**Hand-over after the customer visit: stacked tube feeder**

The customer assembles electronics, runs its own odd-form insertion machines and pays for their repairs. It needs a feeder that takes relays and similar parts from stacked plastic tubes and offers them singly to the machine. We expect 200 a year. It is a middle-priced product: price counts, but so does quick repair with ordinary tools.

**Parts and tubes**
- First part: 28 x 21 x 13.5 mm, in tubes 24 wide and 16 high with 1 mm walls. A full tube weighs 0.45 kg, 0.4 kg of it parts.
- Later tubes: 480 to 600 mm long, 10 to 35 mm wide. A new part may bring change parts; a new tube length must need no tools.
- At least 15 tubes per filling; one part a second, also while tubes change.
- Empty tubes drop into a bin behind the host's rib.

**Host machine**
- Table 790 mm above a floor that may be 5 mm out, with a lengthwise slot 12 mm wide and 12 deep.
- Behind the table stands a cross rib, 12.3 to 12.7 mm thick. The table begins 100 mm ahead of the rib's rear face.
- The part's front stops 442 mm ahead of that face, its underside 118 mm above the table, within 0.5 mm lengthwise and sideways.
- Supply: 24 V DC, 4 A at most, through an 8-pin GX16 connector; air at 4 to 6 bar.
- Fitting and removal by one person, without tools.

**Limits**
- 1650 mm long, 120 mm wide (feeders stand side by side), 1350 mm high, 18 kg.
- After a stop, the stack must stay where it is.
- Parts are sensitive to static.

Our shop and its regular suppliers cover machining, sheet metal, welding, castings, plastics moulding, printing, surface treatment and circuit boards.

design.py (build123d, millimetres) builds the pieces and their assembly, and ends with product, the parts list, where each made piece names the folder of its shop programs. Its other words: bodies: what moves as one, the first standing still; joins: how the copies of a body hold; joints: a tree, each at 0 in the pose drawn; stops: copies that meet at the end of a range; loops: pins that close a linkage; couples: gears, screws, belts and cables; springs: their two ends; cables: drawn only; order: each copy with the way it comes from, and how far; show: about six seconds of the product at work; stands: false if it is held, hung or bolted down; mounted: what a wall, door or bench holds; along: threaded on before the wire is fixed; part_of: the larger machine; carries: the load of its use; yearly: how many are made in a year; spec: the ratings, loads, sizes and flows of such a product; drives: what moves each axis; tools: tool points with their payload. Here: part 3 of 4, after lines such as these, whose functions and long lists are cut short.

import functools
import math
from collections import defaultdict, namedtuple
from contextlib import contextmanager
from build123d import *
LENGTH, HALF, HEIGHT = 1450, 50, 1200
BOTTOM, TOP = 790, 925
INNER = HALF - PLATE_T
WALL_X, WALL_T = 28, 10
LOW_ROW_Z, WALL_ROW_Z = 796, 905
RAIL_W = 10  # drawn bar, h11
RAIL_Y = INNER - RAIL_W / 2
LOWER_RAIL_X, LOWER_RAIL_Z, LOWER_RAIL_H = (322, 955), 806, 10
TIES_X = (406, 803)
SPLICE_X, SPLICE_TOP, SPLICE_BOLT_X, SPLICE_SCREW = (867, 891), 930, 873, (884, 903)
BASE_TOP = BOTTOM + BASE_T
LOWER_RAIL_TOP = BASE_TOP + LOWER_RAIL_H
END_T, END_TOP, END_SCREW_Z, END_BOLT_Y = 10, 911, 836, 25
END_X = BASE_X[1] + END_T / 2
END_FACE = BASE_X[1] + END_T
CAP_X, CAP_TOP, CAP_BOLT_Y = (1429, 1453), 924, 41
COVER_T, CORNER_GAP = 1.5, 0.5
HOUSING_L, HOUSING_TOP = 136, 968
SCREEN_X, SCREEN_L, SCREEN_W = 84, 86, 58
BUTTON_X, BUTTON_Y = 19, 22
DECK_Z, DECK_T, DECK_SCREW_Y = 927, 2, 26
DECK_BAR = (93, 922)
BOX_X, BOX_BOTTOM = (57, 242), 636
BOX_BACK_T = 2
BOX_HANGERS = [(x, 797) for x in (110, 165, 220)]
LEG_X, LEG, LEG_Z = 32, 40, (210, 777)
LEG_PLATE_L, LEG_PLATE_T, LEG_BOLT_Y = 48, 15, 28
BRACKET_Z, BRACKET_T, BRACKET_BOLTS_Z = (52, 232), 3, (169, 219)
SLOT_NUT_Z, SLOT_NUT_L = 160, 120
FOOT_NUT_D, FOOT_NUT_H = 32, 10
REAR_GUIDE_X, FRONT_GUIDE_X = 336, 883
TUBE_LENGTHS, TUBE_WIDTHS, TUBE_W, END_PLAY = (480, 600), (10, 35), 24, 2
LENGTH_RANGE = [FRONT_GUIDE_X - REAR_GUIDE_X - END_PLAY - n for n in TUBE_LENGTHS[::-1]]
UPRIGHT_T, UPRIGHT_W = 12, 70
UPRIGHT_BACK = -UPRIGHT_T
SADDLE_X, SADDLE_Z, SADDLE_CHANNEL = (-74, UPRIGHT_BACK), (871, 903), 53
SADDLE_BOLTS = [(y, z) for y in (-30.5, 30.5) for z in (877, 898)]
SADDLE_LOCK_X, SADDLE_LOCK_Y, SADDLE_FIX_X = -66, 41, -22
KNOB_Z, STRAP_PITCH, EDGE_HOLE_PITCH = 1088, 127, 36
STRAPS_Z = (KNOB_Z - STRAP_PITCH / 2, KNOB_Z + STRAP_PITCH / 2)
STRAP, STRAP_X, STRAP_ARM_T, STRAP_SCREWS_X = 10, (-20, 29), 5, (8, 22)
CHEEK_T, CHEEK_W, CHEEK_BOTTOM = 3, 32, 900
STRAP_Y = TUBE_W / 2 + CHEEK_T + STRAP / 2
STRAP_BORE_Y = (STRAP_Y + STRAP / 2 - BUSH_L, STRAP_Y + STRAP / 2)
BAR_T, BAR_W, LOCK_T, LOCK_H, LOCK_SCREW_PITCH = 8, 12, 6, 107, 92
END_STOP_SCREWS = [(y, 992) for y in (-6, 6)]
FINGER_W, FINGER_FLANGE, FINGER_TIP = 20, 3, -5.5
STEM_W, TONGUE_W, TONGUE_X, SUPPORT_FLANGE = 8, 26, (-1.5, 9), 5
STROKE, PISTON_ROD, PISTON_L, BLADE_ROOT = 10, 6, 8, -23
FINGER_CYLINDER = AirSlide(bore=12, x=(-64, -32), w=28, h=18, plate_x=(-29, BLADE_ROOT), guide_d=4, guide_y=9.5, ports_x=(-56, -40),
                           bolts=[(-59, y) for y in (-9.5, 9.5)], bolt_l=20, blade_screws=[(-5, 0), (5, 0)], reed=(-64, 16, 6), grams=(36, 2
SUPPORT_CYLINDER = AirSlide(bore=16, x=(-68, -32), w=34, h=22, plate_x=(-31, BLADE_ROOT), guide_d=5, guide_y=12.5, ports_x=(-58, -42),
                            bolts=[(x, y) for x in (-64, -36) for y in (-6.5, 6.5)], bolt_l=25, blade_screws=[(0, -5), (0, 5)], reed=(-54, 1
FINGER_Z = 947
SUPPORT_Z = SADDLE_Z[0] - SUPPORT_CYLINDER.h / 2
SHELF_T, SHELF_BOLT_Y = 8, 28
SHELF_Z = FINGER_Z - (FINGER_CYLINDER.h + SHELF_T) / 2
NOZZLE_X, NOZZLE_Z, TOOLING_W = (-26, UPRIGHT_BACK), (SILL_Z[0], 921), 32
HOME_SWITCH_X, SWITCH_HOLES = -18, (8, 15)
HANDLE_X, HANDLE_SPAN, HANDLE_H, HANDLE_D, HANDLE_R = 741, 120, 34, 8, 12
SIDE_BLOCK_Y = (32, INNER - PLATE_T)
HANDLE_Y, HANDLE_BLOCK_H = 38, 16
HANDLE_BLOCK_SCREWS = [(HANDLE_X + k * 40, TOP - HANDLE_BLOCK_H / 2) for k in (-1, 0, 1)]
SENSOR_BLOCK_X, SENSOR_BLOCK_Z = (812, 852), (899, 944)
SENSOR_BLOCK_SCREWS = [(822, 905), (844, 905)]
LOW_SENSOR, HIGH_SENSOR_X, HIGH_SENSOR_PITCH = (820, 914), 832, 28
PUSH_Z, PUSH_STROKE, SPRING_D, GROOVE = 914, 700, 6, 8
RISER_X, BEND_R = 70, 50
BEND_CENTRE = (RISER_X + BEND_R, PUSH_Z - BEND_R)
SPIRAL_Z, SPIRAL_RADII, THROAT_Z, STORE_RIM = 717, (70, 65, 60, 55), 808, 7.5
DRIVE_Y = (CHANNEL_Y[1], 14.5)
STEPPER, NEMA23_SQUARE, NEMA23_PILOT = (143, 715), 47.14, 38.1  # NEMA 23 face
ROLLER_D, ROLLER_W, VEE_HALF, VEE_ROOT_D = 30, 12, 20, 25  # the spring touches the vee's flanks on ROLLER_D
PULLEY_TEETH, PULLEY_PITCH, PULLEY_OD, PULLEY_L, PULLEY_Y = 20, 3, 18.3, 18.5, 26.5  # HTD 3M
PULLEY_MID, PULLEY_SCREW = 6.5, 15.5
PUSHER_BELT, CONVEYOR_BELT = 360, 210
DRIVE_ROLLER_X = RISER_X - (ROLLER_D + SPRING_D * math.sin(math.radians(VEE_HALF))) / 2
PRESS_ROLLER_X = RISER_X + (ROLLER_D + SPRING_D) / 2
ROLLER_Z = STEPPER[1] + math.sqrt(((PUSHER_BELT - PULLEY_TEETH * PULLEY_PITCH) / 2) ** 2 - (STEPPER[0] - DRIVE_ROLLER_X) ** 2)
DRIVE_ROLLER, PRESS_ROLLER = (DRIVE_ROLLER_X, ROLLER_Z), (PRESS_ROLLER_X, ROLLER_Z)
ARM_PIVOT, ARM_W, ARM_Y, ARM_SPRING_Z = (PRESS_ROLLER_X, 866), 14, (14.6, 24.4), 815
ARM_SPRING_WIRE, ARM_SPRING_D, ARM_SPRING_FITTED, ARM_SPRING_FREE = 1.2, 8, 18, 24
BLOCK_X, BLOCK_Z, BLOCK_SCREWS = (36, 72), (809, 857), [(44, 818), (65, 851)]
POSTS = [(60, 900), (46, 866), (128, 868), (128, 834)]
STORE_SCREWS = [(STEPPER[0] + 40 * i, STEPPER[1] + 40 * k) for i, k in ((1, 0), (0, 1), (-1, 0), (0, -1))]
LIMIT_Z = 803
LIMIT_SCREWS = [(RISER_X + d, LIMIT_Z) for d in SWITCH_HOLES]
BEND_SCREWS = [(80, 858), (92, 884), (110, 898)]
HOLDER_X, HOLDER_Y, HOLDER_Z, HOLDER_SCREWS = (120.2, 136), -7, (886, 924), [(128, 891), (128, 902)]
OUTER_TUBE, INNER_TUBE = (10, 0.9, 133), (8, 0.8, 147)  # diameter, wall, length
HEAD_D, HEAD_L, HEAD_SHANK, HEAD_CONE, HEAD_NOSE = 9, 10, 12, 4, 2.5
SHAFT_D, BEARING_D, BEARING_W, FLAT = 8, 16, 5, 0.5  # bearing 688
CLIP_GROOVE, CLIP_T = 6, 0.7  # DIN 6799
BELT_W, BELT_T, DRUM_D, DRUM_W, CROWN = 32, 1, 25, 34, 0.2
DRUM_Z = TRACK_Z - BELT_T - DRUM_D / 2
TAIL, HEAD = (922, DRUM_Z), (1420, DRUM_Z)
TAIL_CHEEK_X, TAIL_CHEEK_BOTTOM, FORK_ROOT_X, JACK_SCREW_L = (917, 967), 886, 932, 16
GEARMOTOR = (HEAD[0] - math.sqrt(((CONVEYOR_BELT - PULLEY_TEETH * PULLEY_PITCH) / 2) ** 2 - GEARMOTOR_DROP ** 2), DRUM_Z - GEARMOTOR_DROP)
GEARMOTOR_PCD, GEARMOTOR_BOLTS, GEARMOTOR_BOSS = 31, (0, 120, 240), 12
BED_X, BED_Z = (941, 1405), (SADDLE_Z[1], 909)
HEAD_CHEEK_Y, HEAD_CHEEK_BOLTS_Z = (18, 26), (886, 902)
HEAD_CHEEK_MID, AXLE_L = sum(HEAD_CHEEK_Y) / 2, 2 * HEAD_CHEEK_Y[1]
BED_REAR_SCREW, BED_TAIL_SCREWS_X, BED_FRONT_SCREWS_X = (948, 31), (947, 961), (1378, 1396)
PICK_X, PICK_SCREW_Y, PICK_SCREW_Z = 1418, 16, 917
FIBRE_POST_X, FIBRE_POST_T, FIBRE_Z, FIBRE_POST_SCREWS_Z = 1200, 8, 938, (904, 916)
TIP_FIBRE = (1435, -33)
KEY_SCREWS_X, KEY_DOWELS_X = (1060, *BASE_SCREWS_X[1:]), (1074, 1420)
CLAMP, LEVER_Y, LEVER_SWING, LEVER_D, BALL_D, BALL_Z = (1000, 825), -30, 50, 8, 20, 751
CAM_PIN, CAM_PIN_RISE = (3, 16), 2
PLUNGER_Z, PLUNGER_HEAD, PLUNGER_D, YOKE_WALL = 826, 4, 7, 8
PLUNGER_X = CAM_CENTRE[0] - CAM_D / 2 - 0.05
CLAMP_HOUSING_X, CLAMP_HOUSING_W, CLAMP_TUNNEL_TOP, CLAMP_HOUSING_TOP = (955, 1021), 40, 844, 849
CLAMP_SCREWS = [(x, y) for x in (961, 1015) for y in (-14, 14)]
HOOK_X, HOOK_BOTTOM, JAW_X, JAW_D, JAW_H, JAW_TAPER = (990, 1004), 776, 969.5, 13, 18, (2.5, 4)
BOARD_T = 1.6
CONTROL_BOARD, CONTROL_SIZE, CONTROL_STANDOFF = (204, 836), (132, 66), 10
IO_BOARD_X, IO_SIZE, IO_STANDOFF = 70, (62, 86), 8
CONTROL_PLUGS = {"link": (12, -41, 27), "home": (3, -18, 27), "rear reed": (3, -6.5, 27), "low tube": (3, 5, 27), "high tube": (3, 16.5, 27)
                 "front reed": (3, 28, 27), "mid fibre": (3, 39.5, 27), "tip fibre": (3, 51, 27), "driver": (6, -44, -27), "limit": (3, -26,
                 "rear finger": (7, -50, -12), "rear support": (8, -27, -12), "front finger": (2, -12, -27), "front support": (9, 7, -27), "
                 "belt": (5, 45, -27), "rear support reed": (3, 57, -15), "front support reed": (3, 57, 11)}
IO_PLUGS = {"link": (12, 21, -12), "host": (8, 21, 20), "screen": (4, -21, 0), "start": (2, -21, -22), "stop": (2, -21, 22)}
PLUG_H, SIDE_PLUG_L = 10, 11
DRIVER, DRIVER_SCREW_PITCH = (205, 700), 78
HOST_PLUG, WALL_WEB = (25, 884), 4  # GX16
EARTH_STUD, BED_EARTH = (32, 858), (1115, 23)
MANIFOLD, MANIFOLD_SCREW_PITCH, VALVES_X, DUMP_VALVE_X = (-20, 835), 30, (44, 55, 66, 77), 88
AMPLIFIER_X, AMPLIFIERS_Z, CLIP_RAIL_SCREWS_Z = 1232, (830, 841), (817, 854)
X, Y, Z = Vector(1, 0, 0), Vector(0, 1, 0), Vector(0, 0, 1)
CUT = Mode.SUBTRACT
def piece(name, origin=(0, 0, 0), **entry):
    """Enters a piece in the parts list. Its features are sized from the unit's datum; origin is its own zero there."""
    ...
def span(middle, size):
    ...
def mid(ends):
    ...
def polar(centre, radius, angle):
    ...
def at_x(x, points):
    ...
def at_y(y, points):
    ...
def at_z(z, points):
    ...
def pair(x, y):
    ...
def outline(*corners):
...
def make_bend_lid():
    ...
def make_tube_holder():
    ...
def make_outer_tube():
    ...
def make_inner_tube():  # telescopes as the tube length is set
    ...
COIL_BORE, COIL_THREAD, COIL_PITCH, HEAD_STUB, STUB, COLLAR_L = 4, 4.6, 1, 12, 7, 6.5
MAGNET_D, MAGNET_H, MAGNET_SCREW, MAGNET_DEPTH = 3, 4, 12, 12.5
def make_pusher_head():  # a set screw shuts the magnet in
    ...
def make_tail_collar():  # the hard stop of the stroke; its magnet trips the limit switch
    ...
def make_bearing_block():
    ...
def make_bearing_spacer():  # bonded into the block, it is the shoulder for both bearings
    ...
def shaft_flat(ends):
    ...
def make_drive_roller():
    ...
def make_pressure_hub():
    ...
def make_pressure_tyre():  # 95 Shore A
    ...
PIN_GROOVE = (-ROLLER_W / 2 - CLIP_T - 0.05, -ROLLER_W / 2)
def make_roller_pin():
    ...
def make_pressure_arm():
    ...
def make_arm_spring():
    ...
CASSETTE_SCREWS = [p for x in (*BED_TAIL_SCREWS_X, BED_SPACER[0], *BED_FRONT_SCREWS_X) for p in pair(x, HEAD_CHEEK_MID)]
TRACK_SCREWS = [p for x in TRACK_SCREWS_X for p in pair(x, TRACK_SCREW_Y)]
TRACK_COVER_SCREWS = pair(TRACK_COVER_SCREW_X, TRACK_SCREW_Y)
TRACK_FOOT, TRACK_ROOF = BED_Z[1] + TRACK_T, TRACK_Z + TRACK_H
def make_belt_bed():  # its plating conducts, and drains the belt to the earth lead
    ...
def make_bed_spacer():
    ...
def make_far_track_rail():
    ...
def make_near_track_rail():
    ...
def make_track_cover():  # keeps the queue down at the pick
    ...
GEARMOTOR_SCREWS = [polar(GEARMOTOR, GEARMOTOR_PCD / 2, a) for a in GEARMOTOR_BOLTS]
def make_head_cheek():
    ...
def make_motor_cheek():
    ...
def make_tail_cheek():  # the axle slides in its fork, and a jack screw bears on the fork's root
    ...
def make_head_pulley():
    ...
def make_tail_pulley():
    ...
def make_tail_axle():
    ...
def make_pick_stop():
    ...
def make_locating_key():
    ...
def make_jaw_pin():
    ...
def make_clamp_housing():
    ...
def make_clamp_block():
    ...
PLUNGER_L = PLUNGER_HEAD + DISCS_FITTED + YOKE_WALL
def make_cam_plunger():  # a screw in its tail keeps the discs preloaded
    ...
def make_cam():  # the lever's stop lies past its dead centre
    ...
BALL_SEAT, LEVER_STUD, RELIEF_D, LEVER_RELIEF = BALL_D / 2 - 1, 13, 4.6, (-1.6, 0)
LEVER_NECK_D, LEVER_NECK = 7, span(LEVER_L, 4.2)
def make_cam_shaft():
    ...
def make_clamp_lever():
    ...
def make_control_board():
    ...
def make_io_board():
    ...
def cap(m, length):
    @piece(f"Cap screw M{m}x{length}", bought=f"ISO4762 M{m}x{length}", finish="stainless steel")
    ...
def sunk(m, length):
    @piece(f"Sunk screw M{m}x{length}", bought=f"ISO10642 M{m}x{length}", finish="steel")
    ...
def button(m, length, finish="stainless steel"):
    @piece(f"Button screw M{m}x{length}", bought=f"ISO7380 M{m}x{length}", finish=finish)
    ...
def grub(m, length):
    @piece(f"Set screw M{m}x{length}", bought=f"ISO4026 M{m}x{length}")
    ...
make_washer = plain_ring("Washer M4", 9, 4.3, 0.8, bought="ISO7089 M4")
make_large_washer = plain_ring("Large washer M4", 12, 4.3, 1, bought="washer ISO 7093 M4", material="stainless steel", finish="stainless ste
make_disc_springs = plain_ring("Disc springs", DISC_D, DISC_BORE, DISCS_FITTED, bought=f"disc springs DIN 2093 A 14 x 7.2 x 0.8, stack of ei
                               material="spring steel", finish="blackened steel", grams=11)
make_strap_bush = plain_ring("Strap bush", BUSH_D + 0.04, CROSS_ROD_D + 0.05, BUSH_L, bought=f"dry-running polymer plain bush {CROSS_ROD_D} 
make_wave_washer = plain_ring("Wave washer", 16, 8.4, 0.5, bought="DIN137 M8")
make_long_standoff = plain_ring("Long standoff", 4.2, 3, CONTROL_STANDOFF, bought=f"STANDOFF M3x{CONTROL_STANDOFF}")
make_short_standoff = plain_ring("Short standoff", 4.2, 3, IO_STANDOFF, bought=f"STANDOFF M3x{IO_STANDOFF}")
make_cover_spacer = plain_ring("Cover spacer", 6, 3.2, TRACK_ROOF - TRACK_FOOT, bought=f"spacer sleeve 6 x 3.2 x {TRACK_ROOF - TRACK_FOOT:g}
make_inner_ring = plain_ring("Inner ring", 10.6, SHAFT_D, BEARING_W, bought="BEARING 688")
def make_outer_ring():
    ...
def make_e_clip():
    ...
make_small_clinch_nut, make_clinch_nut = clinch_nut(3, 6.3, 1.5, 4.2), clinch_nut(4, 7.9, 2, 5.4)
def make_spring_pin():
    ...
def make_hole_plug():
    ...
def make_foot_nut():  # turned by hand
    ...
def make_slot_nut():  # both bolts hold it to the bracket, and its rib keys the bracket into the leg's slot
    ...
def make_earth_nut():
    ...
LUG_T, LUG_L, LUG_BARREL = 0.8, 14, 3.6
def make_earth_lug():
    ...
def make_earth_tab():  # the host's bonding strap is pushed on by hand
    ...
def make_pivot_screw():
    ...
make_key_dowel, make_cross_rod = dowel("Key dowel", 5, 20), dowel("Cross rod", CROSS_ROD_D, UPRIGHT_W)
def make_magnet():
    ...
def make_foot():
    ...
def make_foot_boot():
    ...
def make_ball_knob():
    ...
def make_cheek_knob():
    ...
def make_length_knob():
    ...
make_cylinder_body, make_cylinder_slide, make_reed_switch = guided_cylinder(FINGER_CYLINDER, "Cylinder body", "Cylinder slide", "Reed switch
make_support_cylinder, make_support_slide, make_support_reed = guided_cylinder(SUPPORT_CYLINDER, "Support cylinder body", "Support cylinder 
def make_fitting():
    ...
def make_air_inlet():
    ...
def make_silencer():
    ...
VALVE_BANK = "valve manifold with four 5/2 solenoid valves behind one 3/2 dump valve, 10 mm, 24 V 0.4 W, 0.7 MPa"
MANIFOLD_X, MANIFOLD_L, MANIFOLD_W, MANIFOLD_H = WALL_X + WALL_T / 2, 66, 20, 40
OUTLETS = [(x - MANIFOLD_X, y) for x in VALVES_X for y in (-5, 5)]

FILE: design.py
@piece("Manifold", bought=VALVE_BANK, material="aluminium", finish="aluminium", grams=95,
       threads=[*(thread(5, (x, y, MANIFOLD_H / 2), (x, y, MANIFOLD_H / 2 - 5), False) for x, y in OUTLETS), thread(5, (0, 0, 0), (5, 0, 0), False),
                thread(5, (MANIFOLD_L, 0, -10), (MANIFOLD_L - 5, 0, -10), False), *(thread(3, (0, 0, z), (7, 0, z), False) for z in span(0, MANIFOLD_SCREW_PITCH))])
def make_manifold():
    with BuildPart() as part:
        block((0, MANIFOLD_L), span(0, MANIFOLD_W), span(0, MANIFOLD_H))
        pad(Z, circle(5, *OUTLETS), (MANIFOLD_H / 2 - 5, MANIFOLD_H / 2), CUT)
        pad(X, circle(5), (0, MANIFOLD_L - 6), CUT)
        pad(X, circle(5, (0, -10)), (9, MANIFOLD_L), CUT)
        pad(X, circle(3, *((0, z) for z in span(0, MANIFOLD_SCREW_PITCH))), (0, 7), CUT)
    return part.part


VALVE_H, VALVE_TOP = 15, 34


@piece("Solenoid valve", bought=VALVE_BANK, material="PBT", finish="#d8d8d2 plastic", grams=32)
def make_solenoid_valve():
    with BuildPart() as part:
        pad(X, outline((0, -20), (0, 20), (-2, 20), (-2, VALVE_TOP, 1), (-VALVE_H, VALVE_TOP, 1), (-VALVE_H, 10), (2 - VALVE_H, 10), (2 - VALVE_H, -20, 1)), (-5, 5))
    return part.part


STEPPER_MOTOR, STEPPER_L = "stepper motor NEMA 23, 57 x 51, 1.0 N m, 24 V 2 A, shaft 8 x 30, flange tapped M4", 51
NEMA23_HOLES = [(x, y) for x in span(0, NEMA23_SQUARE) for y in span(0, NEMA23_SQUARE)]


@piece("Stepper stator", bought=STEPPER_MOTOR, material="steel", finish="black paint", grams=520, threads=[thread(4, (*p, 0), (*p, -8), False) for p in NEMA23_HOLES])
def make_stepper_stator():
    with BuildPart() as part:
        pad(Z, rect(span(0, 56), span(0, 56), 11), (-STEPPER_L, 0))
        for end_bell in ((-10, 0), (-STEPPER_L, 12 - STEPPER_L)):
            pad(Z, rect(span(0, 57), span(0, 57), 4), end_bell)
        pad(Z, circle(NEMA23_PILOT), (0, 1.6))
        turned([(30.2, -40.1), (30.2, -11.9), (SHAFT_D + 0.06, -11.9), (SHAFT_D + 0.06, 1.6)], CUT)
        pad(Z, circle(4, *NEMA23_HOLES), (-8, 0), CUT)
    return part.part


@piece("Stepper rotor", bought=STEPPER_MOTOR, material="steel", finish="steel", grams=130)
def make_stepper_rotor():
    with BuildPart() as part:
        turned(stepped(-40, (30, -12), (SHAFT_D, 30)))
        shaft_flat((10, 30))
    return part.part


BELT_MOTOR, GEARMOTOR_L = "DC gear motor 37 mm, 24 V 0.5 A, 20:1, 150 rpm, 0.3 N m, centre shaft 8 x 27", 58
GEARMOTOR_HOLES = [polar((0, 0), GEARMOTOR_PCD / 2, a) for a in GEARMOTOR_BOLTS]


@piece("Gearmotor case", bought=BELT_MOTOR, material="steel", finish="zinc steel", grams=185, threads=[thread(3, (*p, 0), (*p, -6), False) for p in GEARMOTOR_HOLES])
def make_gearmotor_case():
    with BuildPart() as part:
        turned(stepped(-GEARMOTOR_L, (34, -24), (37, 0), (GEARMOTOR_BOSS, 5)))
        turned([(20.2, -16.1), (20.2, -7.9), (SHAFT_D + 0.06, -7.9), (SHAFT_D + 0.06, 5)], CUT)
        pad(Z, circle(3, *GEARMOTOR_HOLES), (-6, 0), CUT)
    return part.part


@piece("Gearmotor shaft", bought=BELT_MOTOR, material="steel", finish="steel", grams=30)
def make_gearmotor_shaft():
    with BuildPart() as part:
        turned(stepped(-16, (20, -8), (SHAFT_D, 27)))
        shaft_flat((12, 27))
    return part.part


@piece("Toothed pulley", bought="toothed pulley HTD 3M, 20 teeth, belt 9, bore 8", material="aluminium", finish="aluminium", grams=10,
       threads=[thread(4, (8, 0, PULLEY_SCREW), (3.5, 0, PULLEY_SCREW), False)])
def make_toothed_pulley():
    first, last = span(PULLEY_MID, 10)
    with BuildPart() as part:
        turned(stepped(0, (10.4, first - 1), (23, first), (PULLEY_OD, last), (23, last + 1), (16, PULLEY_L), edge=0.2))
        pad(Z, circle(1.9, *(polar((0, 0), PULLEY_OD / 2 - 0.3, 360 * (k + 0.5) / PULLEY_TEETH) for k in range(PULLEY_TEETH))), (first, last), CUT)
        pad(Z, circle(SHAFT_D + 0.02), (0, PULLEY_L), CUT)
        pad(X, circle(4, (0, PULLEY_SCREW)), (0, 8), CUT)
    return part.part


def endless(name, a, b, d, t, width, **entry):
    @piece(name, (a[0], 0, a[1]), **entry)
    def make():
        with BuildPart() as part:
            pad(Y, slot(a, b, d + 2 * t), span(0, width))
            pad(Y, slot(a, b, d), span(0, width), CUT)
        return part.part
    return make


make_pusher_belt = endless("Pusher belt", STEPPER, DRIVE_ROLLER, PULLEY_OD, 1.3, 9, bought=f"toothed belt HTD {PUSHER_BELT}-3M-9", material="rubber CR", finish="black rubber", grams=8)
make_motor_belt = endless("Motor belt", GEARMOTOR, HEAD, PULLEY_OD, 1.3, 9, bought=f"toothed belt HTD {CONVEYOR_BELT}-3M-9", material="rubber CR", finish="black rubber", grams=5)
make_conveyor_belt = endless("Conveyor belt", TAIL, HEAD, DRUM_D, BELT_T, BELT_W, bought="antistatic flat belt 32 x 1 x 1070, hot spliced", material="TPU", finish="#26357f plastic", grams=40)

HEAD_ROOT_X = REAR_GUIDE_X + UPRIGHT_BACK - HEAD_SHANK
*FULL_TURNS, (TAIL_CENTRE, TAIL_R, TAIL_START) = spiral()
TAIL_HOOK_R, TAIL_HOOK = 30, 9  # the stiff end lies as a chord in the groove
TAIL_RUN = PUSH_STROKE + LENGTH_RANGE[1] - STUB - math.radians(TAIL_HOOK) * TAIL_HOOK_R - (THROAT_Z - SPIRAL_Z) - math.pi * sum(r for _, r, _ in FULL_TURNS)
TAIL_SWEEP = math.degrees(TAIL_RUN / TAIL_R)
HOOK_START = TAIL_START + TAIL_SWEEP
HOOK_CENTRE = polar(TAIL_CENTRE, TAIL_R - TAIL_HOOK_R, HOOK_START)
TAIL_ROOT, TAIL_HEADING = polar(HOOK_CENTRE, TAIL_HOOK_R, HOOK_START + TAIL_HOOK), HOOK_START + TAIL_HOOK + 90
TAIL_END, TAIL_THREAD_END = polar(TAIL_ROOT, STUB, TAIL_HEADING), polar(TAIL_ROOT, -1, TAIL_HEADING)
SPRING_ZERO = Vector(RISER_X, 0, SPIRAL_Z)

@piece("Pusher spring", SPRING_ZERO, bought="close-wound spring stock, 6 outside, music wire 1.0, 1.1 m", material="spring steel", finish="steel", grams=106, flexible=True,
       threads=[thread(COIL_THREAD, *(p - SPRING_ZERO for p in at_y(0, ends)), False, COIL_PITCH)
                for ends in ([TAIL_END, TAIL_THREAD_END], [(HEAD_ROOT_X, PUSH_Z), (HEAD_ROOT_X - HEAD_STUB - 2, PUSH_Z)])])
def make_pusher_spring():
    with BuildPart() as part:
        with BuildLine(Plane.XZ) as centre:
            Line((HEAD_ROOT_X, PUSH_Z), (BEND_CENTRE[0], PUSH_Z))
            CenterArc(BEND_CENTRE, BEND_R, 90, 90)
            Line((RISER_X, BEND_CENTRE[1]), (RISER_X, SPIRAL_Z))
            for middle, radius, start in FULL_TURNS:
                CenterArc(middle, radius, start, 180)
            CenterArc(TAIL_CENTRE, TAIL_R, TAIL_START, TAIL_SWEEP)
            CenterArc(HOOK_CENTRE, TAIL_HOOK_R, HOOK_START, TAIL_HOOK)
            Line(TAIL_ROOT, TAIL_END)
        swept(Wire(centre.line.edges()), SPRING_D, COIL_BORE)
        end, inside = at_y(0, [TAIL_END, TAIL_THREAD_END])
        extrude(Plane(inside, z_dir=end - inside) * circle(COIL_THREAD), STUB + 2, mode=CUT)
        pad(X, circle(COIL_THREAD, (0, PUSH_Z)), (HEAD_ROOT_X - HEAD_STUB - 2, HEAD_ROOT_X), CUT)
    return part.part


SWITCH_T = 5


@piece("Proximity switch", bought="flat magnetic proximity switch, NPN, 24 V 10 mA", material="PBT", finish="black plastic", grams=4)
def make_proximity_switch():
    with BuildPart() as part:
        pad(Z, rect((-5, 19), (-5, 5), 1), (0, SWITCH_T))
        cleared(3, at_z(SWITCH_T, [(x, 0) for x in SWITCH_HOLES]), -Z, SWITCH_T, SUNK)
    return part.part


@piece("Low tube sensor", bought="diffuse photoelectric sensor, upright, NPN, 24 V 15 mA", material="PBT", finish="black plastic", grams=5)
def make_low_tube_sensor():
    with BuildPart() as part:
        pad(Y, outline((-7, -4), (7, -4), (7, 18, 6), (-7, 18, 3)), (-7, 0))
        pad(Y, circle(6, (0, 6)), (-7.6, -7))
        cleared(3, at_y(-7, [(x - LOW_SENSOR[0], 0) for x, _ in LOW_SENSOR_SCREWS]), Y, 7)
    return part.part


@piece("High tube sensor", bought="diffuse photoelectric sensor, flat, NPN, 24 V 15 mA", material="PBT", finish="black plastic", grams=5)
def make_high_tube_sensor():
    with BuildPart() as part:
        pad(Z, rect((-19, 20), (-6, 5.5), 1), (0, SWITCH_T))
        cleared(3, at_z(SWITCH_T, [(x, 0) for x in span(0, HIGH_SENSOR_PITCH)]), -Z, SWITCH_T, SUNK)
    return part.part


@piece("Mid fibre head", bought="optical fibre head M4, side view", material="brass", finish="#3a2c26 plastic", grams=6, threads=[thread(4, (0, 0, 0), (0, 0, -12))])
def make_mid_fibre_head():
    with BuildPart() as part:
        turned([(4, -12), (4, 0), (8, 0), (8, 16), (7, 17), (7, 27), (3, 31)])
        pad(Z, hexagon(9), (0, 10))
    return part.part


@piece("Tip fibre head", bought="optical fibre head M4 with bendable sleeve, side view", material="stainless steel", finish="dark grey plastic", grams=3, threads=[thread(4, (0, 0, 0), (0, 0, -15))])
def make_tip_fibre_head():
    with BuildPart() as part:
        with BuildLine(Plane.XZ) as sleeve:
            FilletPolyline((0, 0), (0, 22), (-8, 30), radius=14)
        swept(Wire(sleeve.line.edges()), 2.6)
        pad(Z, circle(4), (-15, 0))
        pad(Z, hexagon(6), (0, 1))
    return part.part


AMPLIFIER_L, CLIP_RAIL_H = 66, 7.5


@piece("Clip rail", bought="top-hat rail EN 60715, 35 x 7.5, 50 long", material="steel", finish="zinc steel", grams=17)
def make_clip_rail():
    half = [(13.5, 0), (13.5, 1 - CLIP_RAIL_H), (17.5, 1 - CLIP_RAIL_H), (17.5, -CLIP_RAIL_H), (12.5, -CLIP_RAIL_H), (12.5, -1)]
    with BuildPart() as part:
        pad(Z, outline(*half, *((-x, y) for x, y in half[::-1])), (-25, 25))
        cleared(3, at_y(0, [(0, z - mid(CLIP_RAIL_SCREWS_Z)) for z in CLIP_RAIL_SCREWS_Z]), -Y, 1)
    return part.part


@piece("Fibre amplifier", bought="fibre amplifier with rail clip, NPN, 24 V 30 mA", material="PC", finish="dark grey plastic", grams=25)
def make_fibre_amplifier():
    with BuildPart() as part:
        pad(Z, rect(span(0, AMPLIFIER_L), (-36, -4), 2), (-5, 5))
        block((-17.5, 17.5), (-CLIP_RAIL_H, 1 - CLIP_RAIL_H), (-5, 5), CUT)
        block((-16, 16), (-CLIP_RAIL_H, 0), (-5, 5), CUT)
    return part.part


DRIVER_SIZE = (55, 21, 86)


@piece("Stepper driver", bought="stepper driver, step and direction, 24 V 2.2 A", material="aluminium", finish="black paint", grams=110,
       threads=[thread(3, (0, 0, z), (0, -6, z), False) for z in span(0, DRIVER_SCREW_PITCH)])
def make_stepper_driver():
    wide, deep, high = DRIVER_SIZE
    with BuildPart() as part:
        pad(Y, rect(span(0, wide), span(0, high), 2), (-deep, 0))
        for terminals in ((-25, -3), (3, 25)):
            block(terminals, (-18, -6), (high / 2, high / 2 + 10))
        pad(Y, circle(3, *((0, z) for z in span(0, DRIVER_SCREW_PITCH))), (-6, 0), CUT)
    return part.part


@piece("Touchscreen", bought="serial touchscreen 3.5 inch with panel clips, 5 V 150 mA", material="ABS", finish="black plastic", grams=60)
def make_touchscreen():
    with BuildPart() as part:
        pad(Z, rect(span(0, SCREEN_L + 6), span(0, SCREEN_W + 6), 3), (0, 0.8))
        block(span(0, SCREEN_L), span(0, SCREEN_W), (-11, 0))
        block(span(0, 74), span(0, 49), (0.5, 0.8), CUT)
        for side in (-1, 1):
            edge = side * SCREEN_W / 2
            pad(X, outline((edge, -COVER_T - 0.05), (edge + side * 0.7, -COVER_T - 0.05), (edge, -7)), (-6, 6))
            block((-22, 22), (edge - side * 1, edge - side * 2.5), (-11, 0), CUT)
    return part.part


def panel_button(name, kind, colour):
    @piece(name, bought=f"flat push button 16 mm, {kind}, 24 V 2 A", material="brass", finish=colour, grams=14, threads=[thread(16, (0, 0, 0), (0, 0, -12), pitch=1)])
    def make():
        with BuildPart() as part:
            turned([(12, -20), (12, -12), (16, -12), (16, 0), (19, 0), (18, 1.6), (13, 1.6), (13, 2.4)])
        return part.part
    return make


make_start_button, make_stop_button = panel_button("Start button", "normally open", "stainless steel"), panel_button("Stop button", "latching, normally closed", "stainless steel")


@piece("Ring nut", bought="panel nut M16x1", material="brass", finish="nickel", grams=3, threads=[thread(16, (0, 0, 0), (0, 0, 3), False, 1)])
def make_ring_nut():
    with BuildPart() as part:
        pad(Z, hexagon(19), (0, 3))
        pad(Z, circle(16), (0, 3), CUT)
    return part.part


@piece("Host plug", bought="panel connector GX16, 8 pins, 5 A", material="zinc", finish="nickel", grams=14, threads=[thread(16, (0, 0, 0), (0, 0, -9), pitch=1)])
def make_host_plug():
    with BuildPart() as part:
        turned([(12, -14), (12, -9), (16, -9), (16, 0), (19, 0), (19, 2), (16, 2), (16, 8)])
        pad(Z, circle(13), (1, 8), CUT)
        pad(Z, circle(1, (0, 0), *(polar((0, 0), 4, 360 * k / 7) for k in range(7))), (1, 7))
        block((-6.6, -5.6), (-0.8, 0.8), (1, 8))
    return part.part


@functools.cache
def plug(poles, side_entry=False):
    @piece(f"{'Side plug' if side_entry else 'Plug'} {poles} pole", bought=f"JST XH {'side' if side_entry else 'top'} entry socket with keyed plug, {poles} poles, 3 A",
           material="PA6", finish="white plastic", grams=0.2 * poles)
    def make():
        wide = 2.5 * poles + 2.4
        with BuildPart() as part:
            if side_entry:
                block((-2, SIDE_PLUG_L - 2), span(0, wide), (0, 6))
                block((0, SIDE_PLUG_L), span(0, wide - 1.6), (1, 5))
            else:
                block(span(0, wide), (-3.4, 2.4), (0, 7))
                block(span(0, wide - 1.6), (-2.4, 1.8), (7, PLUG_H))
        return part.part
    return make


BUNDLE, BUNDLE_Z, HOSE_PITCH = 10, LOWER_RAIL_TOP + 7, 4.5


@piece("Cable tie", bought="cable tie with screw eye, 4 mm", material="PA6", finish="dark grey plastic", grams=1)
def make_cable_tie():
    rise = BUNDLE_Z - LOWER_RAIL_Z
    with BuildPart() as part:
        pad(X, rect(span(3.5, BUNDLE + 2), span(rise, BUNDLE + 2), 2.5), (-2, 2))
        pad(Y, outline((-4.5, -5), (-2, -7), (-2, -22), (-0.5, -27), (0.5, -27), (2, -22), (2, -7), (4.5, -5), (4.5, rise - 5), (-4.5, rise - 5)), (-1.5, 0))
        pad(X, rect(span(3.5, BUNDLE), span(rise, BUNDLE), 1.5), (-2, 2), CUT)
        pad(Y, circle(4.3), (-1.5, 0), CUT)
    return part.part


@piece("Hose tie", bought="cable tie 2.5 mm, cut short", material="PA6", finish="black plastic", grams=0.1)
def make_hose_tie():
    with BuildPart() as part:
        pad(Z, slot((0, 0), (HOSE_PITCH, 0), 6), span(0, 2.5))
        block(span(HOSE_PITCH / 2, 4), (2.5, 6), span(0, 4.5))
        pad(Z, slot((0, 0), (HOSE_PITCH, 0), 4), span(0, 4.5), CUT)
    return part.part


# ======================================================================== places, in the order of assembly
# Set screws, setting screws, and the screws of motors, cylinders and blades go in with medium threadlocker
PLACES, BODIES, JOINS, STEPS = defaultdict(list), defaultdict(list, frame=[]), [], [[]]
CHEEKS, TRAVEL_STOPS = {}, []
HERE = Location()


def copy(make, place=HERE, body="frame"):
    PLACES[make.name].append(place * Pos(make.origin))
    BODIES[body].append(f"{make.name}-{len(PLACES[make.name])}")
    return BODIES[body][-1]


def put(names, way=None, travel=60, **how):
    STEPS[-1].append({"put": list(names), **({"from": [round(v, 4) for v in way], "travel": travel} if way else {}), **how})
    return names


def fit(make, way=None, place=HERE, body="frame", travel=60, **how):
    return put([copy(make, place, body)], way, travel, **how)[0]


def toward(point, way, x_dir=None):
    """The place of a round piece whose own +Z points that way."""
    return Plane(point, x_dir=x_dir, z_dir=way).location


def facing(unit, way):
    return (unit * Pos(way)).position - unit.position


def screws(make, points, way, body="frame", unit=HERE, travel=None):
    """Fasteners whose heads look that way."""
    length = int(make.name.rpartition("x")[2]) if " screw M" in make.name else 12
    return put([copy(make, unit * toward(p, way), body) for p in points], facing(unit, way), travel or length + 2)


def join(kind, first, *others):
    JOINS.extend([other, first, kind] for other in others)


@contextmanager
def group(name, way=None, travel=100, **how):
    STEPS.append([])
    yield
    steps = STEPS.pop()
    STEPS[-1].append({"group": name, "steps": steps})
    put(["@" + name], way, travel, **how)


def bearing(centre, y, way, inner_body, outer_body, seat):
    """A 688 that stands on y and is pressed into its seat from that way."""
    place = toward((centre[0], y, centre[1]), way)
    inner, outer = put([copy(make_inner_ring, place, inner_body), copy(make_outer_ring, place, outer_body)], way, 30)
    join("press", seat, outer)
    return inner


def belt_drive(make_belt, *wheels):
    """The belt is looped round its two flanged pulleys (centre, body, way of the hub), and the three go onto the shafts together."""
    starts = [PULLEY_Y + PULLEY_MID * (1 - hub) for _, _, hub in wheels]
    with group(make_belt.name.lower(), Y, 30):
        put([copy(make_toothed_pulley, toward((x, y, z), Y * hub, -X), body) for ((x, z), body, hub), y in zip(wheels, starts)])
        fit(make_belt, None, Pos(0, PULLEY_Y + PULLEY_MID, 0), in_place="wound")  # an endless belt, laid on slack
    for ((x, z), body, hub), y in zip(wheels, starts):
        screws(grub(4, 4), [(x - SHAFT_D / 2 + FLAT - 4, y + hub * PULLEY_SCREW, z)], -X, body)


def far_screws(points, length=10):
    screws(sunk(4, length), at_y(HALF, points), Y)


NEAR = Pos(0, -2 * RAIL_Y, 0)
REAR, FRONT = Pos(REAR_GUIDE_X, 0, 0), Pos(FRONT_GUIDE_X, 0, 0) * Rot(0, 0, 180)
CONTROL = Plane.XZ.offset(CONTROL_STANDOFF - HALF).location * Pos(*CONTROL_BOARD)
IO = Pos(IO_BOARD_X, 0, DECK_Z + IO_STANDOFF)


def fit_far_side():
    plate = fit(make_far_main_plate)
    join("press", plate, *put([copy(make_long_standoff, toward(p, -Y)) for p in at_y(HALF, board_holes(CONTROL_SIZE, CONTROL_BOARD))], Y, 15))
    for make in (make_rear_wall, make_upper_rail, make_lower_rail):
        fit(make, -Y)
    far_screws(MAIN_SCREWS + FAR_RAIL_SCREWS[:1])
    fit(make_far_nose_plate, Y)
    far_screws(FAR_RAIL_SCREWS[1:])
    screws(make_host_plug, at_x(MANIFOLD_X - WALL_WEB, [HOST_PLUG]), -X, travel=30)
    fit(make_ring_nut, X, toward((MANIFOLD_X, *HOST_PLUG), X, Z), travel=20)
    fit(make_earth_lug, X, toward((MANIFOLD_X, *EARTH_STUD), X, -Z))
    screws(button(4, 12), at_x(MANIFOLD_X + LUG_T, [EARTH_STUD]), X)
    fit(make_earth_tab, -X, toward((MANIFOLD_X - WALL_WEB, *EARTH_STUD), -X, -Z))  # takes the host's bonding strap
    screws(make_earth_nut, at_x(MANIFOLD_X - WALL_WEB - LUG_T, [EARTH_STUD]), -X)
    with group("box back", -Y):
        back = fit(make_box_back)
        join("press", back, *screws(make_clinch_nut, at_y(INNER - BOX_BACK_T, BOX_HANGERS), -Y))
        for x, inward in zip(BOX_X, (1, -1)):
            join("press", back, *screws(make_small_clinch_nut, at_x(x + inward * (COVER_T + BOX_BACK_T), BOX_SCREWS), X * inward))
        fit(make_stepper_driver, -Y, Pos(DRIVER[0], INNER - BOX_BACK_T, DRIVER[1]))
        screws(button(3, 6), at_y(INNER, DRIVER_SCREWS), Y)
    far_screws(BOX_HANGERS, 8)
    with group("control board", -Y):
        board = fit(make_control_board, place=CONTROL)
        join("solder", board, *put([copy(plug(poles), CONTROL * Pos(x, y, BOARD_T)) for poles, x, y in CONTROL_PLUGS.values()], -Y, 20))
    screws(button(3, 6), at_z(BOARD_T, board_holes(CONTROL_SIZE)), Z, unit=CONTROL)
    rail = fit(make_clip_rail, -Y, Pos(AMPLIFIER_X, INNER, mid(CLIP_RAIL_SCREWS_Z)))
    screws(button(3, 4), at_y(INNER - 1, [(AMPLIFIER_X, z) for z in CLIP_RAIL_SCREWS_Z]), -Y)
    for z in AMPLIFIERS_Z:
        join("clamp", rail, fit(make_fibre_amplifier, Z, Pos(AMPLIFIER_X, INNER, z)))


def fit_pusher_drive():
    with group("pusher drive", -Y, 120):
        fit(make_drive_plate)
        with group("bearing block", Y):
            housing = fit(make_bearing_block)
            near_ring = bearing(DRIVE_ROLLER, DRIVE_Y[0], Y, "drive roller", "frame", housing)
        put([copy(make_drive_post, toward(p, Y)) for p in at_y(DRIVE_Y[1], POSTS)], Y)
        screws(sunk(4, 12), at_y(DRIVE_Y[0], BLOCK_SCREWS + POSTS), -Y)
        roller = fit(make_drive_roller, -Y, toward((DRIVE_ROLLER_X, 0, ROLLER_Z), Y, -X), "drive roller")  # a tube anvil in the open bore backs the inner ring
        join("glue", housing, fit(make_bearing_spacer, Y, toward((DRIVE_ROLLER_X, DRIVE_Y[0] + BEARING_W, ROLLER_Z), Y)))
        far_ring = bearing(DRIVE_ROLLER, PULLEY_Y - BEARING_W, Y, "drive roller", "frame", housing)  # one sleeve presses both rings, with roller and plate backed
        join("press", roller, near_ring, far_ring)
        on_pin = toward((PRESS_ROLLER_X, 0, ROLLER_Z), Y, -X)
        with group("pressure arm", Y):
            arm = fit(make_pressure_arm, body="pressure arm")
            pin = fit(make_roller_pin, -Y, on_pin, "pressure arm")
            join("press", arm, pin)
        screws(make_pivot_screw, at_y(DRIVE_Y[1], [ARM_PIVOT]), Y, travel=25)
        with group("pressure roller", -Y):
            hub = fit(make_pressure_hub, None, on_pin, "pressure roller")
            join("glue", hub, fit(make_pressure_tyre, -Y, on_pin, "pressure roller"))
            for side in (-1, 1):
                bearing(PRESS_ROLLER, side * (ROLLER_W / 2 - BEARING_W), Y * side, "pressure arm", "pressure roller", hub)
        join("snap", pin, fit(make_e_clip, X, on_pin * Pos(0, 0, PIN_GROOVE[1] - CLIP_T), "pressure arm", 12))
        fit(make_arm_spring, X, toward(ARM_SPRING_SEAT, X), travel=20)
        fit(make_washer, X, toward(ARM_SPRING_SEAT + X * ARM_SPRING_FITTED, X), travel=20)
        screws(cap(4, 50), [ARM_SPRING_SEAT + X * (ARM_SPRING_FITTED + 0.8)], X)
        on_face = toward((STEPPER[0], DRIVE_Y[0], STEPPER[1]), Y, -X)
        put([copy(make_stepper_stator, on_face), copy(make_stepper_rotor, on_face, "stepper rotor")], -Y)
        screws(cap(4, 12), at_y(DRIVE_Y[1], STEPPER_BOLTS), Y)
        belt_drive(make_pusher_belt, (DRIVE_ROLLER, "drive roller", 1), (STEPPER, "stepper rotor", -1))
        for make in (make_spring_store, make_spring_bend):
            fit(make, -Y, travel=70)
        with group("spring", -Y, 70):
            heading = at_y(0, [polar((0, 0), 1, TAIL_HEADING)])[0]
            on_tail = toward(at_y(0, [TAIL_END])[0], heading)
            spring, collar = fit(make_pusher_spring), fit(make_tail_collar, heading, on_tail, travel=10)
            join("glue", collar, spring, fit(make_magnet, heading, on_tail * Pos(0, 0, COLLAR_L - MAGNET_H), travel=6))  # epoxy locks the thread and holds the magnet
        fit(make_tube_holder, X, travel=210)
        screws(cap(3, 20), at_y(HOLDER_Y, HOLDER_SCREWS), -Y)
        fit(make_outer_tube, X, toward((HOLDER_X[0], 0, PUSH_Z), X), travel=210)
        screws(grub(3, 5), [(mid(HOLDER_X), 0, PUSH_Z + OUTER_TUBE[0] / 2 + 5)], Z)
        for make in (make_store_lid, make_bend_lid):
            fit(make, -Y, travel=70)
        screws(button(3, 20), at_y(LID_Y[0], STORE_SCREWS + BEND_SCREWS), -Y)
        fit(make_proximity_switch, -Y, toward((RISER_X, LID_Y[0], LIMIT_Z), -Y, X))
        screws(sunk(3, 25), at_y(LID_Y[0] - SWITCH_T, LIMIT_SCREWS), -Y)
    far_screws(POSTS)
    join("snap", "Far main plate-1", *screws(make_hole_plug, at_y(HALF, [DRIVE_ROLLER]), Y))


ARM_SPRING_SEAT = Vector(ARM_PIVOT[0] + ARM_W / 2, mid(ARM_Y), ARM_SPRING_Z)


def fit_cylinder_screws(c, body, place):
    screws(cap(3, c.bolt_l), at_z(c.h / 2 - 3.5, c.bolts), Z, body, place)
    screws(make_fitting, at_z(c.h / 2, [(x, 0) for x in c.ports_x]), Z, body, place)


def fit_support(name, unit, body):
    """Its cylinder hangs upside down and stands extended, with the reed switch on the far side."""
    c, place, inward = SUPPORT_CYLINDER, unit * Pos(0, 0, SUPPORT_Z) * Rot(180, 0, 0), facing(unit, X)
    x, y, z = c.reed
    put([copy(make_support_cylinder, place, body), copy(make_support_slide, place * Pos(STROKE, 0, 0), name), copy(make_support_reed, place * Pos(x, -inward.X * y, z), body)], -Z)
    fit_cylinder_screws(c, body, place)
    fit(make_support, inward, unit, name)
    fit(make_sill, inward, unit, body)
    screws(cap(3, 12), at_x(SUPPORT_ROOT + SUPPORT_FLANGE, c.blade_screws), X, name, place)  # tightened with the support down on the sill


def fit_finger(name, unit, body):
    c, place = FINGER_CYLINDER, unit * Pos(0, 0, FINGER_Z)
    with group(name, path=[[round(v, 4) for v in facing(unit, move)] for move in (Z * 3, X * -80)]):
        put([copy(make_cylinder_body, place, body), copy(make_cylinder_slide, place, name), copy(make_reed_switch, place * Pos(c.reed), body)])
        fit(make_finger, facing(unit, X), unit, name)
        screws(cap(3, 8), at_x(BLADE_ROOT + FINGER_FLANGE, c.blade_screws), X, name, place)
    fit_cylinder_screws(c, body, place)


def fit_strap(name, place, body, way):
    with group(name, way, 60):
        strap = fit(make_strap, None, place, body)
        join("press", strap, *screws(make_strap_bush, [(UPRIGHT_BACK / 2, STRAP_BORE_Y[0], 0)], Y, body, place, 20))
    return strap


def fit_guide(end, unit, body, make_tooling):
    inward = facing(unit, X)
    upright = fit(make_upright, None, unit, body)
    fit(make_guide_base, -inward, unit, body)
    screws(cap(4, 20), at_x(0, SADDLE_BOLTS), X, body, unit)
    fit_support(f"{end} support", unit, body)
    fit(make_tooling, -inward, unit, body, 80)
    screws(sunk(3, 20), at_x(0, SILL_SCREWS), X, body, unit)
    fit(make_end_stop, inward, unit, body)
    screws(sunk(3, 10), at_x(0, END_STOP_SCREWS), X, body, unit)
    if make_tooling is make_nozzle:
        fit(make_inner_tube, -X, unit * toward((UPRIGHT_BACK, 0, PUSH_Z), -X), body)
        screws(grub(3, 5), [(mid(NOZZLE_X), -INNER_TUBE[0] / 2 - 5, PUSH_Z)], -Y, body, unit, 15)
        fit(make_proximity_switch, Z, unit * toward((HOME_SWITCH_X, 0, NOZZLE_Z[1]), Z, Y), body)
        screws(sunk(3, 10), at_z(NOZZLE_Z[1] + SWITCH_T, HOME_SCREWS), Z, body, unit)
    fit(make_shelf, -inward, unit, body)
    screws(cap(4, 20), at_z(SHELF_Z, pair(0, SHELF_BOLT_Y)), X, body, unit)
    fit_finger(f"{end} finger", unit, body)
    fit(make_lock_plate, -inward, unit, body)
    screws(sunk(4, 16), at_x(UPRIGHT_BACK - LOCK_T, LOCK_SCREWS), -X, body, unit)
    sides = {side: f"{end} {'far' if facing(unit, Y * side).Y > 0 else 'near'} cheek" for side in (-1, 1)}
    straps = {side: [fit_strap(f"{cheek} strap {n}", unit * Pos(0, 0, z) * Rot(90 - 90 * side, 0, 0), cheek, inward) for n, z in enumerate(STRAPS_Z, 1)] for side, cheek in sides.items()}
    join("press", upright, *screws(make_cross_rod, at_y(UPRIGHT_W / 2, [(UPRIGHT_BACK / 2, z) for z in STRAPS_Z]), -Y, body, unit, 80))
    for side, cheek in sides.items():
        y = side * STRAP_Y
        fit(make_cheek, inward, unit * Pos(0, min(side, 0) * (TUBE_W + CHEEK_T), 0), cheek)
        screws(button(3, 8), at_y(side * (TUBE_W / 2 + CHEEK_T + STRAP_ARM_T), [(x, z) for x in STRAP_SCREWS_X for z in STRAPS_Z]), Y * side, cheek, unit)
        fit(make_back_bar, -inward, unit * Pos(0, y - STRAP_Y, 0), cheek)
        screws(cap(3, 10), at_x(BAR_BACK + 3.5, [(y, z) for z in STRAPS_Z]), -X, cheek, unit)
        tip = Vector(UPRIGHT_BACK - LOCK_T, y, KNOB_Z)
        knob = screws(make_cheek_knob, [tip], -X, f"{cheek} lock", unit)[0]
        CHEEKS[cheek] = dict(on=body, at=(unit * Pos(tip)).position, out=facing(unit, Y * side), back=-inward, knob=knob, strap=straps[side][0], upright=upright)


def fit_magazine():
    with group("rear guide", path=[[150, 0, 0], [0, -120, 0]]):
        fit_guide("rear", REAR, "carriage", make_nozzle)
    with group("pusher head", X):  # it is screwed into the spring's turns
        on_head = REAR * toward((UPRIGHT_BACK, 0, PUSH_Z), X, Z)
        fit(make_pusher_head, None, on_head, "pusher")
        fit(make_magnet, X, on_head * Pos(0, 0, HEAD_L - MAGNET_DEPTH - MAGNET_H), "pusher")
        screws(grub(4, MAGNET_SCREW), [(0, 0, HEAD_L - MAGNET_DEPTH + MAGNET_SCREW)], Z, "pusher", on_head)
    with group("front guide", -Y, 120):
        fit_guide("front", FRONT, "frame", make_bridge)
    fit(make_upper_rail, -Y, NEAR)
    screws(cap(4, 20), at_z(SADDLE_Z[1], pair(FRONT_GUIDE_X - SADDLE_FIX_X, RAIL_Y)), Z)
    TRAVEL_STOPS.extend(screws(cap(4, 12), at_z(RAIL_TOP, [p for x in TRAVEL_STOPS_X for p in pair(x, RAIL_Y)]), Z))
    put([copy(make_splice_block), copy(make_splice_block, NEAR)], Z, 30)
    screws(cap(4, 40), at_z(SPLICE_TOP - 5, pair(SPLICE_BOLT_X, RAIL_Y)), Z)
    far_screws([SPLICE_SCREW])
    fit(make_sensor_plate, Z)
    with group("handle", Z):
        fit(make_handle_block)
        fit(make_handle, Z, Pos(HANDLE_X, HANDLE_Y, TOP))
        screws(cap(5, 25), at_z(TOP - HANDLE_BLOCK_H, HANDLE_FEET), -Z)
    far_screws(HANDLE_BLOCK_SCREWS, 16)
    with group("tube sensors", Z, 70):
        fit(make_sensor_block)
        fit(make_low_tube_sensor, -Y, Pos(LOW_SENSOR[0], SIDE_BLOCK_Y[0], LOW_SENSOR[1]))
        screws(button(3, 12), at_y(SIDE_BLOCK_Y[0] - 7, LOW_SENSOR_SCREWS), -Y)
        fit(make_high_tube_sensor, Z, Pos(HIGH_SENSOR_X, HANDLE_Y, SENSOR_BLOCK_Z[1]))
        screws(sunk(3, 10), at_z(SENSOR_BLOCK_Z[1] + SWITCH_T, HIGH_SENSOR_SCREWS), Z)
    far_screws(SENSOR_BLOCK_SCREWS, 16)

def fit_host_mount():
    on_shaft = toward((CLAMP[0], 0, CLAMP[1]), Y, Z)
    with group("host mount", -Y, 120):
        base = fit(make_base_plate)
        key = fit(make_locating_key, -Z)
        dowels = screws(make_key_dowel, at_z(BOTTOM - 9, [(x, 0) for x in KEY_DOWELS_X]), Z, travel=30)
        join("press", key, *dowels)
        screws(cap(5, 20), at_z(BASE_TOP, [(x, 0) for x in KEY_SCREWS_X]), Z)
        join("press", base, fit(make_jaw_pin, -Z, Pos(JAW_X, 0, BOTTOM)))
        with group("clamp block", Z, 60):  # plunger and block move as one until the hook meets the host's rib
            on_plunger = toward((PLUNGER_X, 0, PLUNGER_Z), -X)
            fit(make_clamp_block, body="clamp block")
            with group("cam plunger", path=[[YOKE_WALL + 2, 0, 0], [0, 0, 40]]):
                fit(make_cam_plunger, None, on_plunger, "clamp block")
                fit(make_disc_springs, -X, on_plunger * Pos(0, 0, PLUNGER_HEAD), "clamp block")
            fit(make_large_washer, -X, on_plunger * Pos(0, 0, PLUNGER_L), "clamp block")
            screws(cap(4, 10), [(0, 0, PLUNGER_L + 1)], Z, "clamp block", on_plunger)
        cam = fit(make_cam, Z, on_shaft, "clamp lever")
        fit(make_clamp_housing, Z)
        screws(cap(4, 55), at_z(CLAMP_HOUSING_TOP, CLAMP_SCREWS), Z)
        fit(make_wave_washer, -Y, toward((CLAMP[0], -CLAMP_HOUSING_W / 2, CLAMP[1]), -Y))
        shaft = fit(make_cam_shaft, -Y, on_shaft, "clamp lever", 80)
        join("press", fit(make_spring_pin, Z, Pos(CLAMP[0], 0, CLAMP[1] + CAM_PIN_RISE), "clamp lever"), cam, shaft)
        fit(make_clamp_lever, -Z, Pos(CLAMP[0], LEVER_Y, BALL_Z + BALL_SEAT), "clamp lever")
        screws(grub(4, 5), [(CLAMP[0], LEVER_Y - LEVER_NECK_D / 2 - 5, CLAMP[1])], -Y, "clamp lever")
        fit(make_ball_knob, -Z, Pos(CLAMP[0], LEVER_Y, BALL_Z), "clamp lever")
    far_screws(NOSE_SCREWS[3:])
    screws(sunk(4, 20), at_z(BOTTOM, LAP_SCREWS[1]), -Z)


def fit_cassette():
    """The endless belt goes sideways over the bed, and the pulleys into its loop. With the end plate and the tail pulley off, it slips off the near side again."""
    fit(make_belt_bed)
    fit(make_conveyor_belt, path=[[0, 0, 2.3], [0, -70, 0]])
    fit(make_bed_spacer, -Y, travel=100)
    with group("conveyor head", Y, 100):
        with group("motor cheek"):
            cheek = fit(make_motor_cheek)
            far_ring = bearing(HEAD, HEAD_CHEEK_Y[0] + BEARING_W, -Y, "head pulley", "frame", cheek)
        on_face = toward((GEARMOTOR[0], HEAD_CHEEK_Y[0], GEARMOTOR[1]), Y, X)
        put([copy(make_gearmotor_case, on_face), copy(make_gearmotor_shaft, on_face * Rot(0, 0, 180), "gearmotor shaft")], -Y)
        screws(button(3, 12), at_y(HEAD_CHEEK_Y[1], GEARMOTOR_SCREWS), Y)
        pulley = fit(make_head_pulley, -Y, toward((HEAD[0], 0, DRUM_Z), Y, -X), "head pulley")
        belt_drive(make_motor_belt, (HEAD, "head pulley", 1), (GEARMOTOR, "gearmotor shaft", 1))
    with group("head cheek", -Y):
        near_ring = bearing(HEAD, -HEAD_CHEEK_Y[0] - BEARING_W, Y, "head pulley", "frame", fit(make_head_cheek))
    join("press", pulley, far_ring, near_ring)
    on_axle = toward((TAIL[0], 0, DRUM_Z), Y, X)
    with group("tail pulley", -Y):
        pulley = fit(make_tail_pulley, None, on_axle, "tail pulley")
        for side in (-1, 1):
            bearing(TAIL, side * (DRUM_W / 2 - BEARING_W), Y * side, "frame", "tail pulley", pulley)
        axle = fit(make_tail_axle, -Y, on_axle)
        join("snap", axle, *put([copy(make_e_clip, toward((TAIL[0], side * DRUM_W / 2, DRUM_Z), Y * side, -X)) for side in (-1, 1)], X, 50))
    for side in (-1, 1):
        fit(make_tail_cheek, Y * side, Pos(0, (side - 1) * HEAD_CHEEK_MID, 0))
    screws(sunk(3, 12), at_z(BED_Z[1], CASSETTE_SCREWS), Z)
    screws(grub(4, JACK_SCREW_L), at_z(DRUM_Z, pair(FORK_ROOT_X - JACK_SCREW_L, HEAD_CHEEK_MID)), -X)
    fit(make_end_plate, X)
    screws(sunk(4, 16), at_x(END_FACE, [p for p in END_BOLTS if p[1] != LOW_ROW_Z]), X)
    fit(make_earth_lug, -Z, toward((*BED_EARTH, BED_Z[0]), -Z, -X))
    screws(button(4, 6), [(*BED_EARTH, BED_Z[0] - LUG_T)], -Z)


def fit_conveyor():
    with group("belt cassette", path=[[60, 0, 0], [0, 0, 160]]):
        fit_cassette()
    screws(sunk(4, 16), at_z(LOW_ROW_Z, pair(END_FACE, END_BOLT_Y)), X)
    screws(sunk(3, 12), at_z(BED_Z[1], pair(*BED_REAR_SCREW)), Z)
    far_screws(NOSE_SCREWS[1:3])
    fit(make_far_track_rail, -Y, travel=100)
    fit(make_near_track_rail, -Y)
    screws(button(3, 6), at_z(TRACK_FOOT, TRACK_SCREWS), Z)
    screws(make_cover_spacer, at_z(TRACK_FOOT, TRACK_COVER_SCREWS), Z)
    fit(make_track_cover, Z)
    screws(sunk(3, 20), at_z(TOP, TRACK_COVER_SCREWS), Z)
    with group("pick stop", Z):
        fit(make_nose_cap)
        fit(make_pick_stop, -X)
        screws(cap(4, 25), at_z(PICK_SCREW_Z, pair(CAP_X[1] - 5, PICK_SCREW_Y)), X)
    screws(cap(4, 16), at_z(CAP_TOP - 4.5, pair(END_X, CAP_BOLT_Y)), Z)
    fit(make_tip_fibre_head, Z, Pos(*TIP_FIBRE, CAP_TOP))
    fit(make_fibre_post, Z)
    screws(sunk(3, 10), at_y(HALF, [(FIBRE_POST_X, z) for z in FIBRE_POST_SCREWS_Z]), Y)
    screws(make_mid_fibre_head, [(FIBRE_POST_X - FIBRE_POST_T / 2, 0, FIBRE_Z)], -X)


def fit_valves():
    on_wall = Pos(MANIFOLD_X, *MANIFOLD)
    with group("valves", -Y):
        put([copy(make_manifold, on_wall), *(copy(make_solenoid_valve, Pos(x, MANIFOLD[0] - MANIFOLD_W / 2, MANIFOLD[1])) for x in (*VALVES_X, DUMP_VALVE_X))])
        screws(make_fitting, at_z(MANIFOLD_H / 2, OUTLETS), Z, unit=on_wall)
        screws(make_silencer, [(MANIFOLD_L, 0, -10)], X, unit=on_wall)
    screws(cap(3, 10), at_x(-WALL_WEB, [(0, z) for z in span(0, MANIFOLD_SCREW_PITCH)]), -X, unit=on_wall)
    screws(make_air_inlet, [(0, 0, 0)], -X, unit=on_wall)


def fit_cable_ties(side):
    face = side * (INNER - RAIL_W)
    put([copy(make_cable_tie, Pos(x, face, LOWER_RAIL_Z) * Rot(0, 0, 90 - 90 * side)) for x in TIES_X], Y * -side, 20)
    screws(button(4, 10), at_y(face - side * 1.5, [(x, LOWER_RAIL_Z) for x in TIES_X]), Y * -side)


def fit_covers():
    fit_cable_ties(1)
    with group("near side", -Y):
        fit(make_near_main_plate)
        fit(make_lower_rail, Y, NEAR)
        screws(sunk(4, 10), at_y(-HALF, [p for p in MAIN_SCREWS if p[1] == LOWER_RAIL_Z]), -Y)
        fit_cable_ties(-1)
    screws(sunk(4, 20), at_z(BOTTOM, LAP_SCREWS[-1]), -Z)
    fit(make_near_nose_plate, -Y)
    screws(sunk(4, 10), at_y(-HALF, [p for p in MAIN_SCREWS if p[1] != LOWER_RAIL_Z] + NOSE_SCREWS), -Y)
    screws(make_length_knob, [LENGTH_LOCK], Z, "length lock", travel=40)
    fit(make_deck_bar, Z)
    for side in (-1, 1):
        screws(button(5, 12, "black paint"), at_y(side * HALF, [DECK_BAR]), Y * side)
    with group("deck", Z):
        deck = fit(make_deck)
        join("press", deck, *put([copy(make_short_standoff, Pos(p)) for p in at_z(DECK_Z, board_holes(IO_SIZE, (IO_BOARD_X, 0)))], -Z, 15))
        join("press", deck, *screws(make_small_clinch_nut, at_x(COVER_T + DECK_T, HOUSING_REAR_SCREWS), X))
        join("press", deck, *screws(make_small_clinch_nut, at_y(HALF - COVER_T - DECK_T, HOUSING_FAR_SCREWS), -Y))
    screws(button(4, 10), at_z(DECK_Z + DECK_T, DECK_SCREWS), Z)
    with group("IO board", Z):
        board = fit(make_io_board, place=IO)
        join("solder", board, *put([copy(plug(poles, True), IO * Pos(x, y, BOARD_T) * Rot(0, 0, 180 * (x < 0))) for poles, x, y in IO_PLUGS.values()], Z, 20))
    screws(button(3, 6), at_z(BOARD_T, board_holes(IO_SIZE)), Z, unit=IO)
    with group("housing", Z):
        housing = fit(make_housing)
        join("snap", housing, fit(make_touchscreen, Z, Pos(SCREEN_X, 0, HOUSING_TOP)))
        for make, point in zip((make_start_button, make_stop_button), at_z(HOUSING_TOP, pair(BUTTON_X, BUTTON_Y))):
            fit(make, Z, Pos(point))
        screws(make_ring_nut, at_z(HOUSING_TOP - COVER_T, pair(BUTTON_X, BUTTON_Y)), -Z, travel=45)
    screws(button(3, 6), at_x(0, HOUSING_REAR_SCREWS), -X)
    screws(button(3, 6), at_y(HALF, HOUSING_FAR_SCREWS), Y)
    fit(make_box_cover, -Y, travel=120)
    for x, way in zip(BOX_X, (-X, X)):
        screws(button(3, 6), at_x(x, BOX_SCREWS), way)


LENGTH_LOCK = Vector(REAR_GUIDE_X + SADDLE_LOCK_X, -SADDLE_LOCK_Y, RAIL_TOP)


def fit_leg():
    with group("leg", -Z, 40):
        fit(make_leg, place=Pos(LEG_X, 0, 0))
        fit(make_leg_plate, Z)
        screws(cap(8, 20), [(LEG_X, 0, BOTTOM - 8.5)], Z, travel=30)
        put([copy(make_slot_nut, toward((LEG_X + side * (LEG / 2 - 2), 0, SLOT_NUT_Z), X * side, Z)) for side in (-1, 1)], -Z, SLOT_NUT_L)
        with group("foot", -Z):
            put([copy(make_foot, Pos(LEG_X, 0, 0)), copy(make_foot_boot, Pos(LEG_X, 0, 0))])
            fit(make_foot_nut, Z, Pos(LEG_X, 0, BRACKET_Z[0] - FOOT_NUT_H))
            fit(make_foot_bracket, Z)
            fit(make_foot_nut, Z, Pos(LEG_X, 0, BRACKET_Z[0] + BRACKET_T))
        for side in (-1, 1):
            screws(button(6, 12), at_x(LEG_X + side * BRACKET_W / 2, [(0, z) for z in BRACKET_BOLTS_Z]), X * side)
    screws(cap(5, 20), at_z(BOTTOM - LEG_PLATE_T + 5.5, pair(WALL_X, LEG_BOLT_Y)), -Z, travel=40)


fit_far_side()
fit_pusher_drive()
fit_magazine()
fit_host_mount()
fit_conveyor()
fit_valves()
fit_covers()
fit_leg()

# ======================================================================== hoses, wires and fibres
CABLES, CLIP_PITCH = [], 100
BLACK, PALE = "black rubber", "light grey plastic"
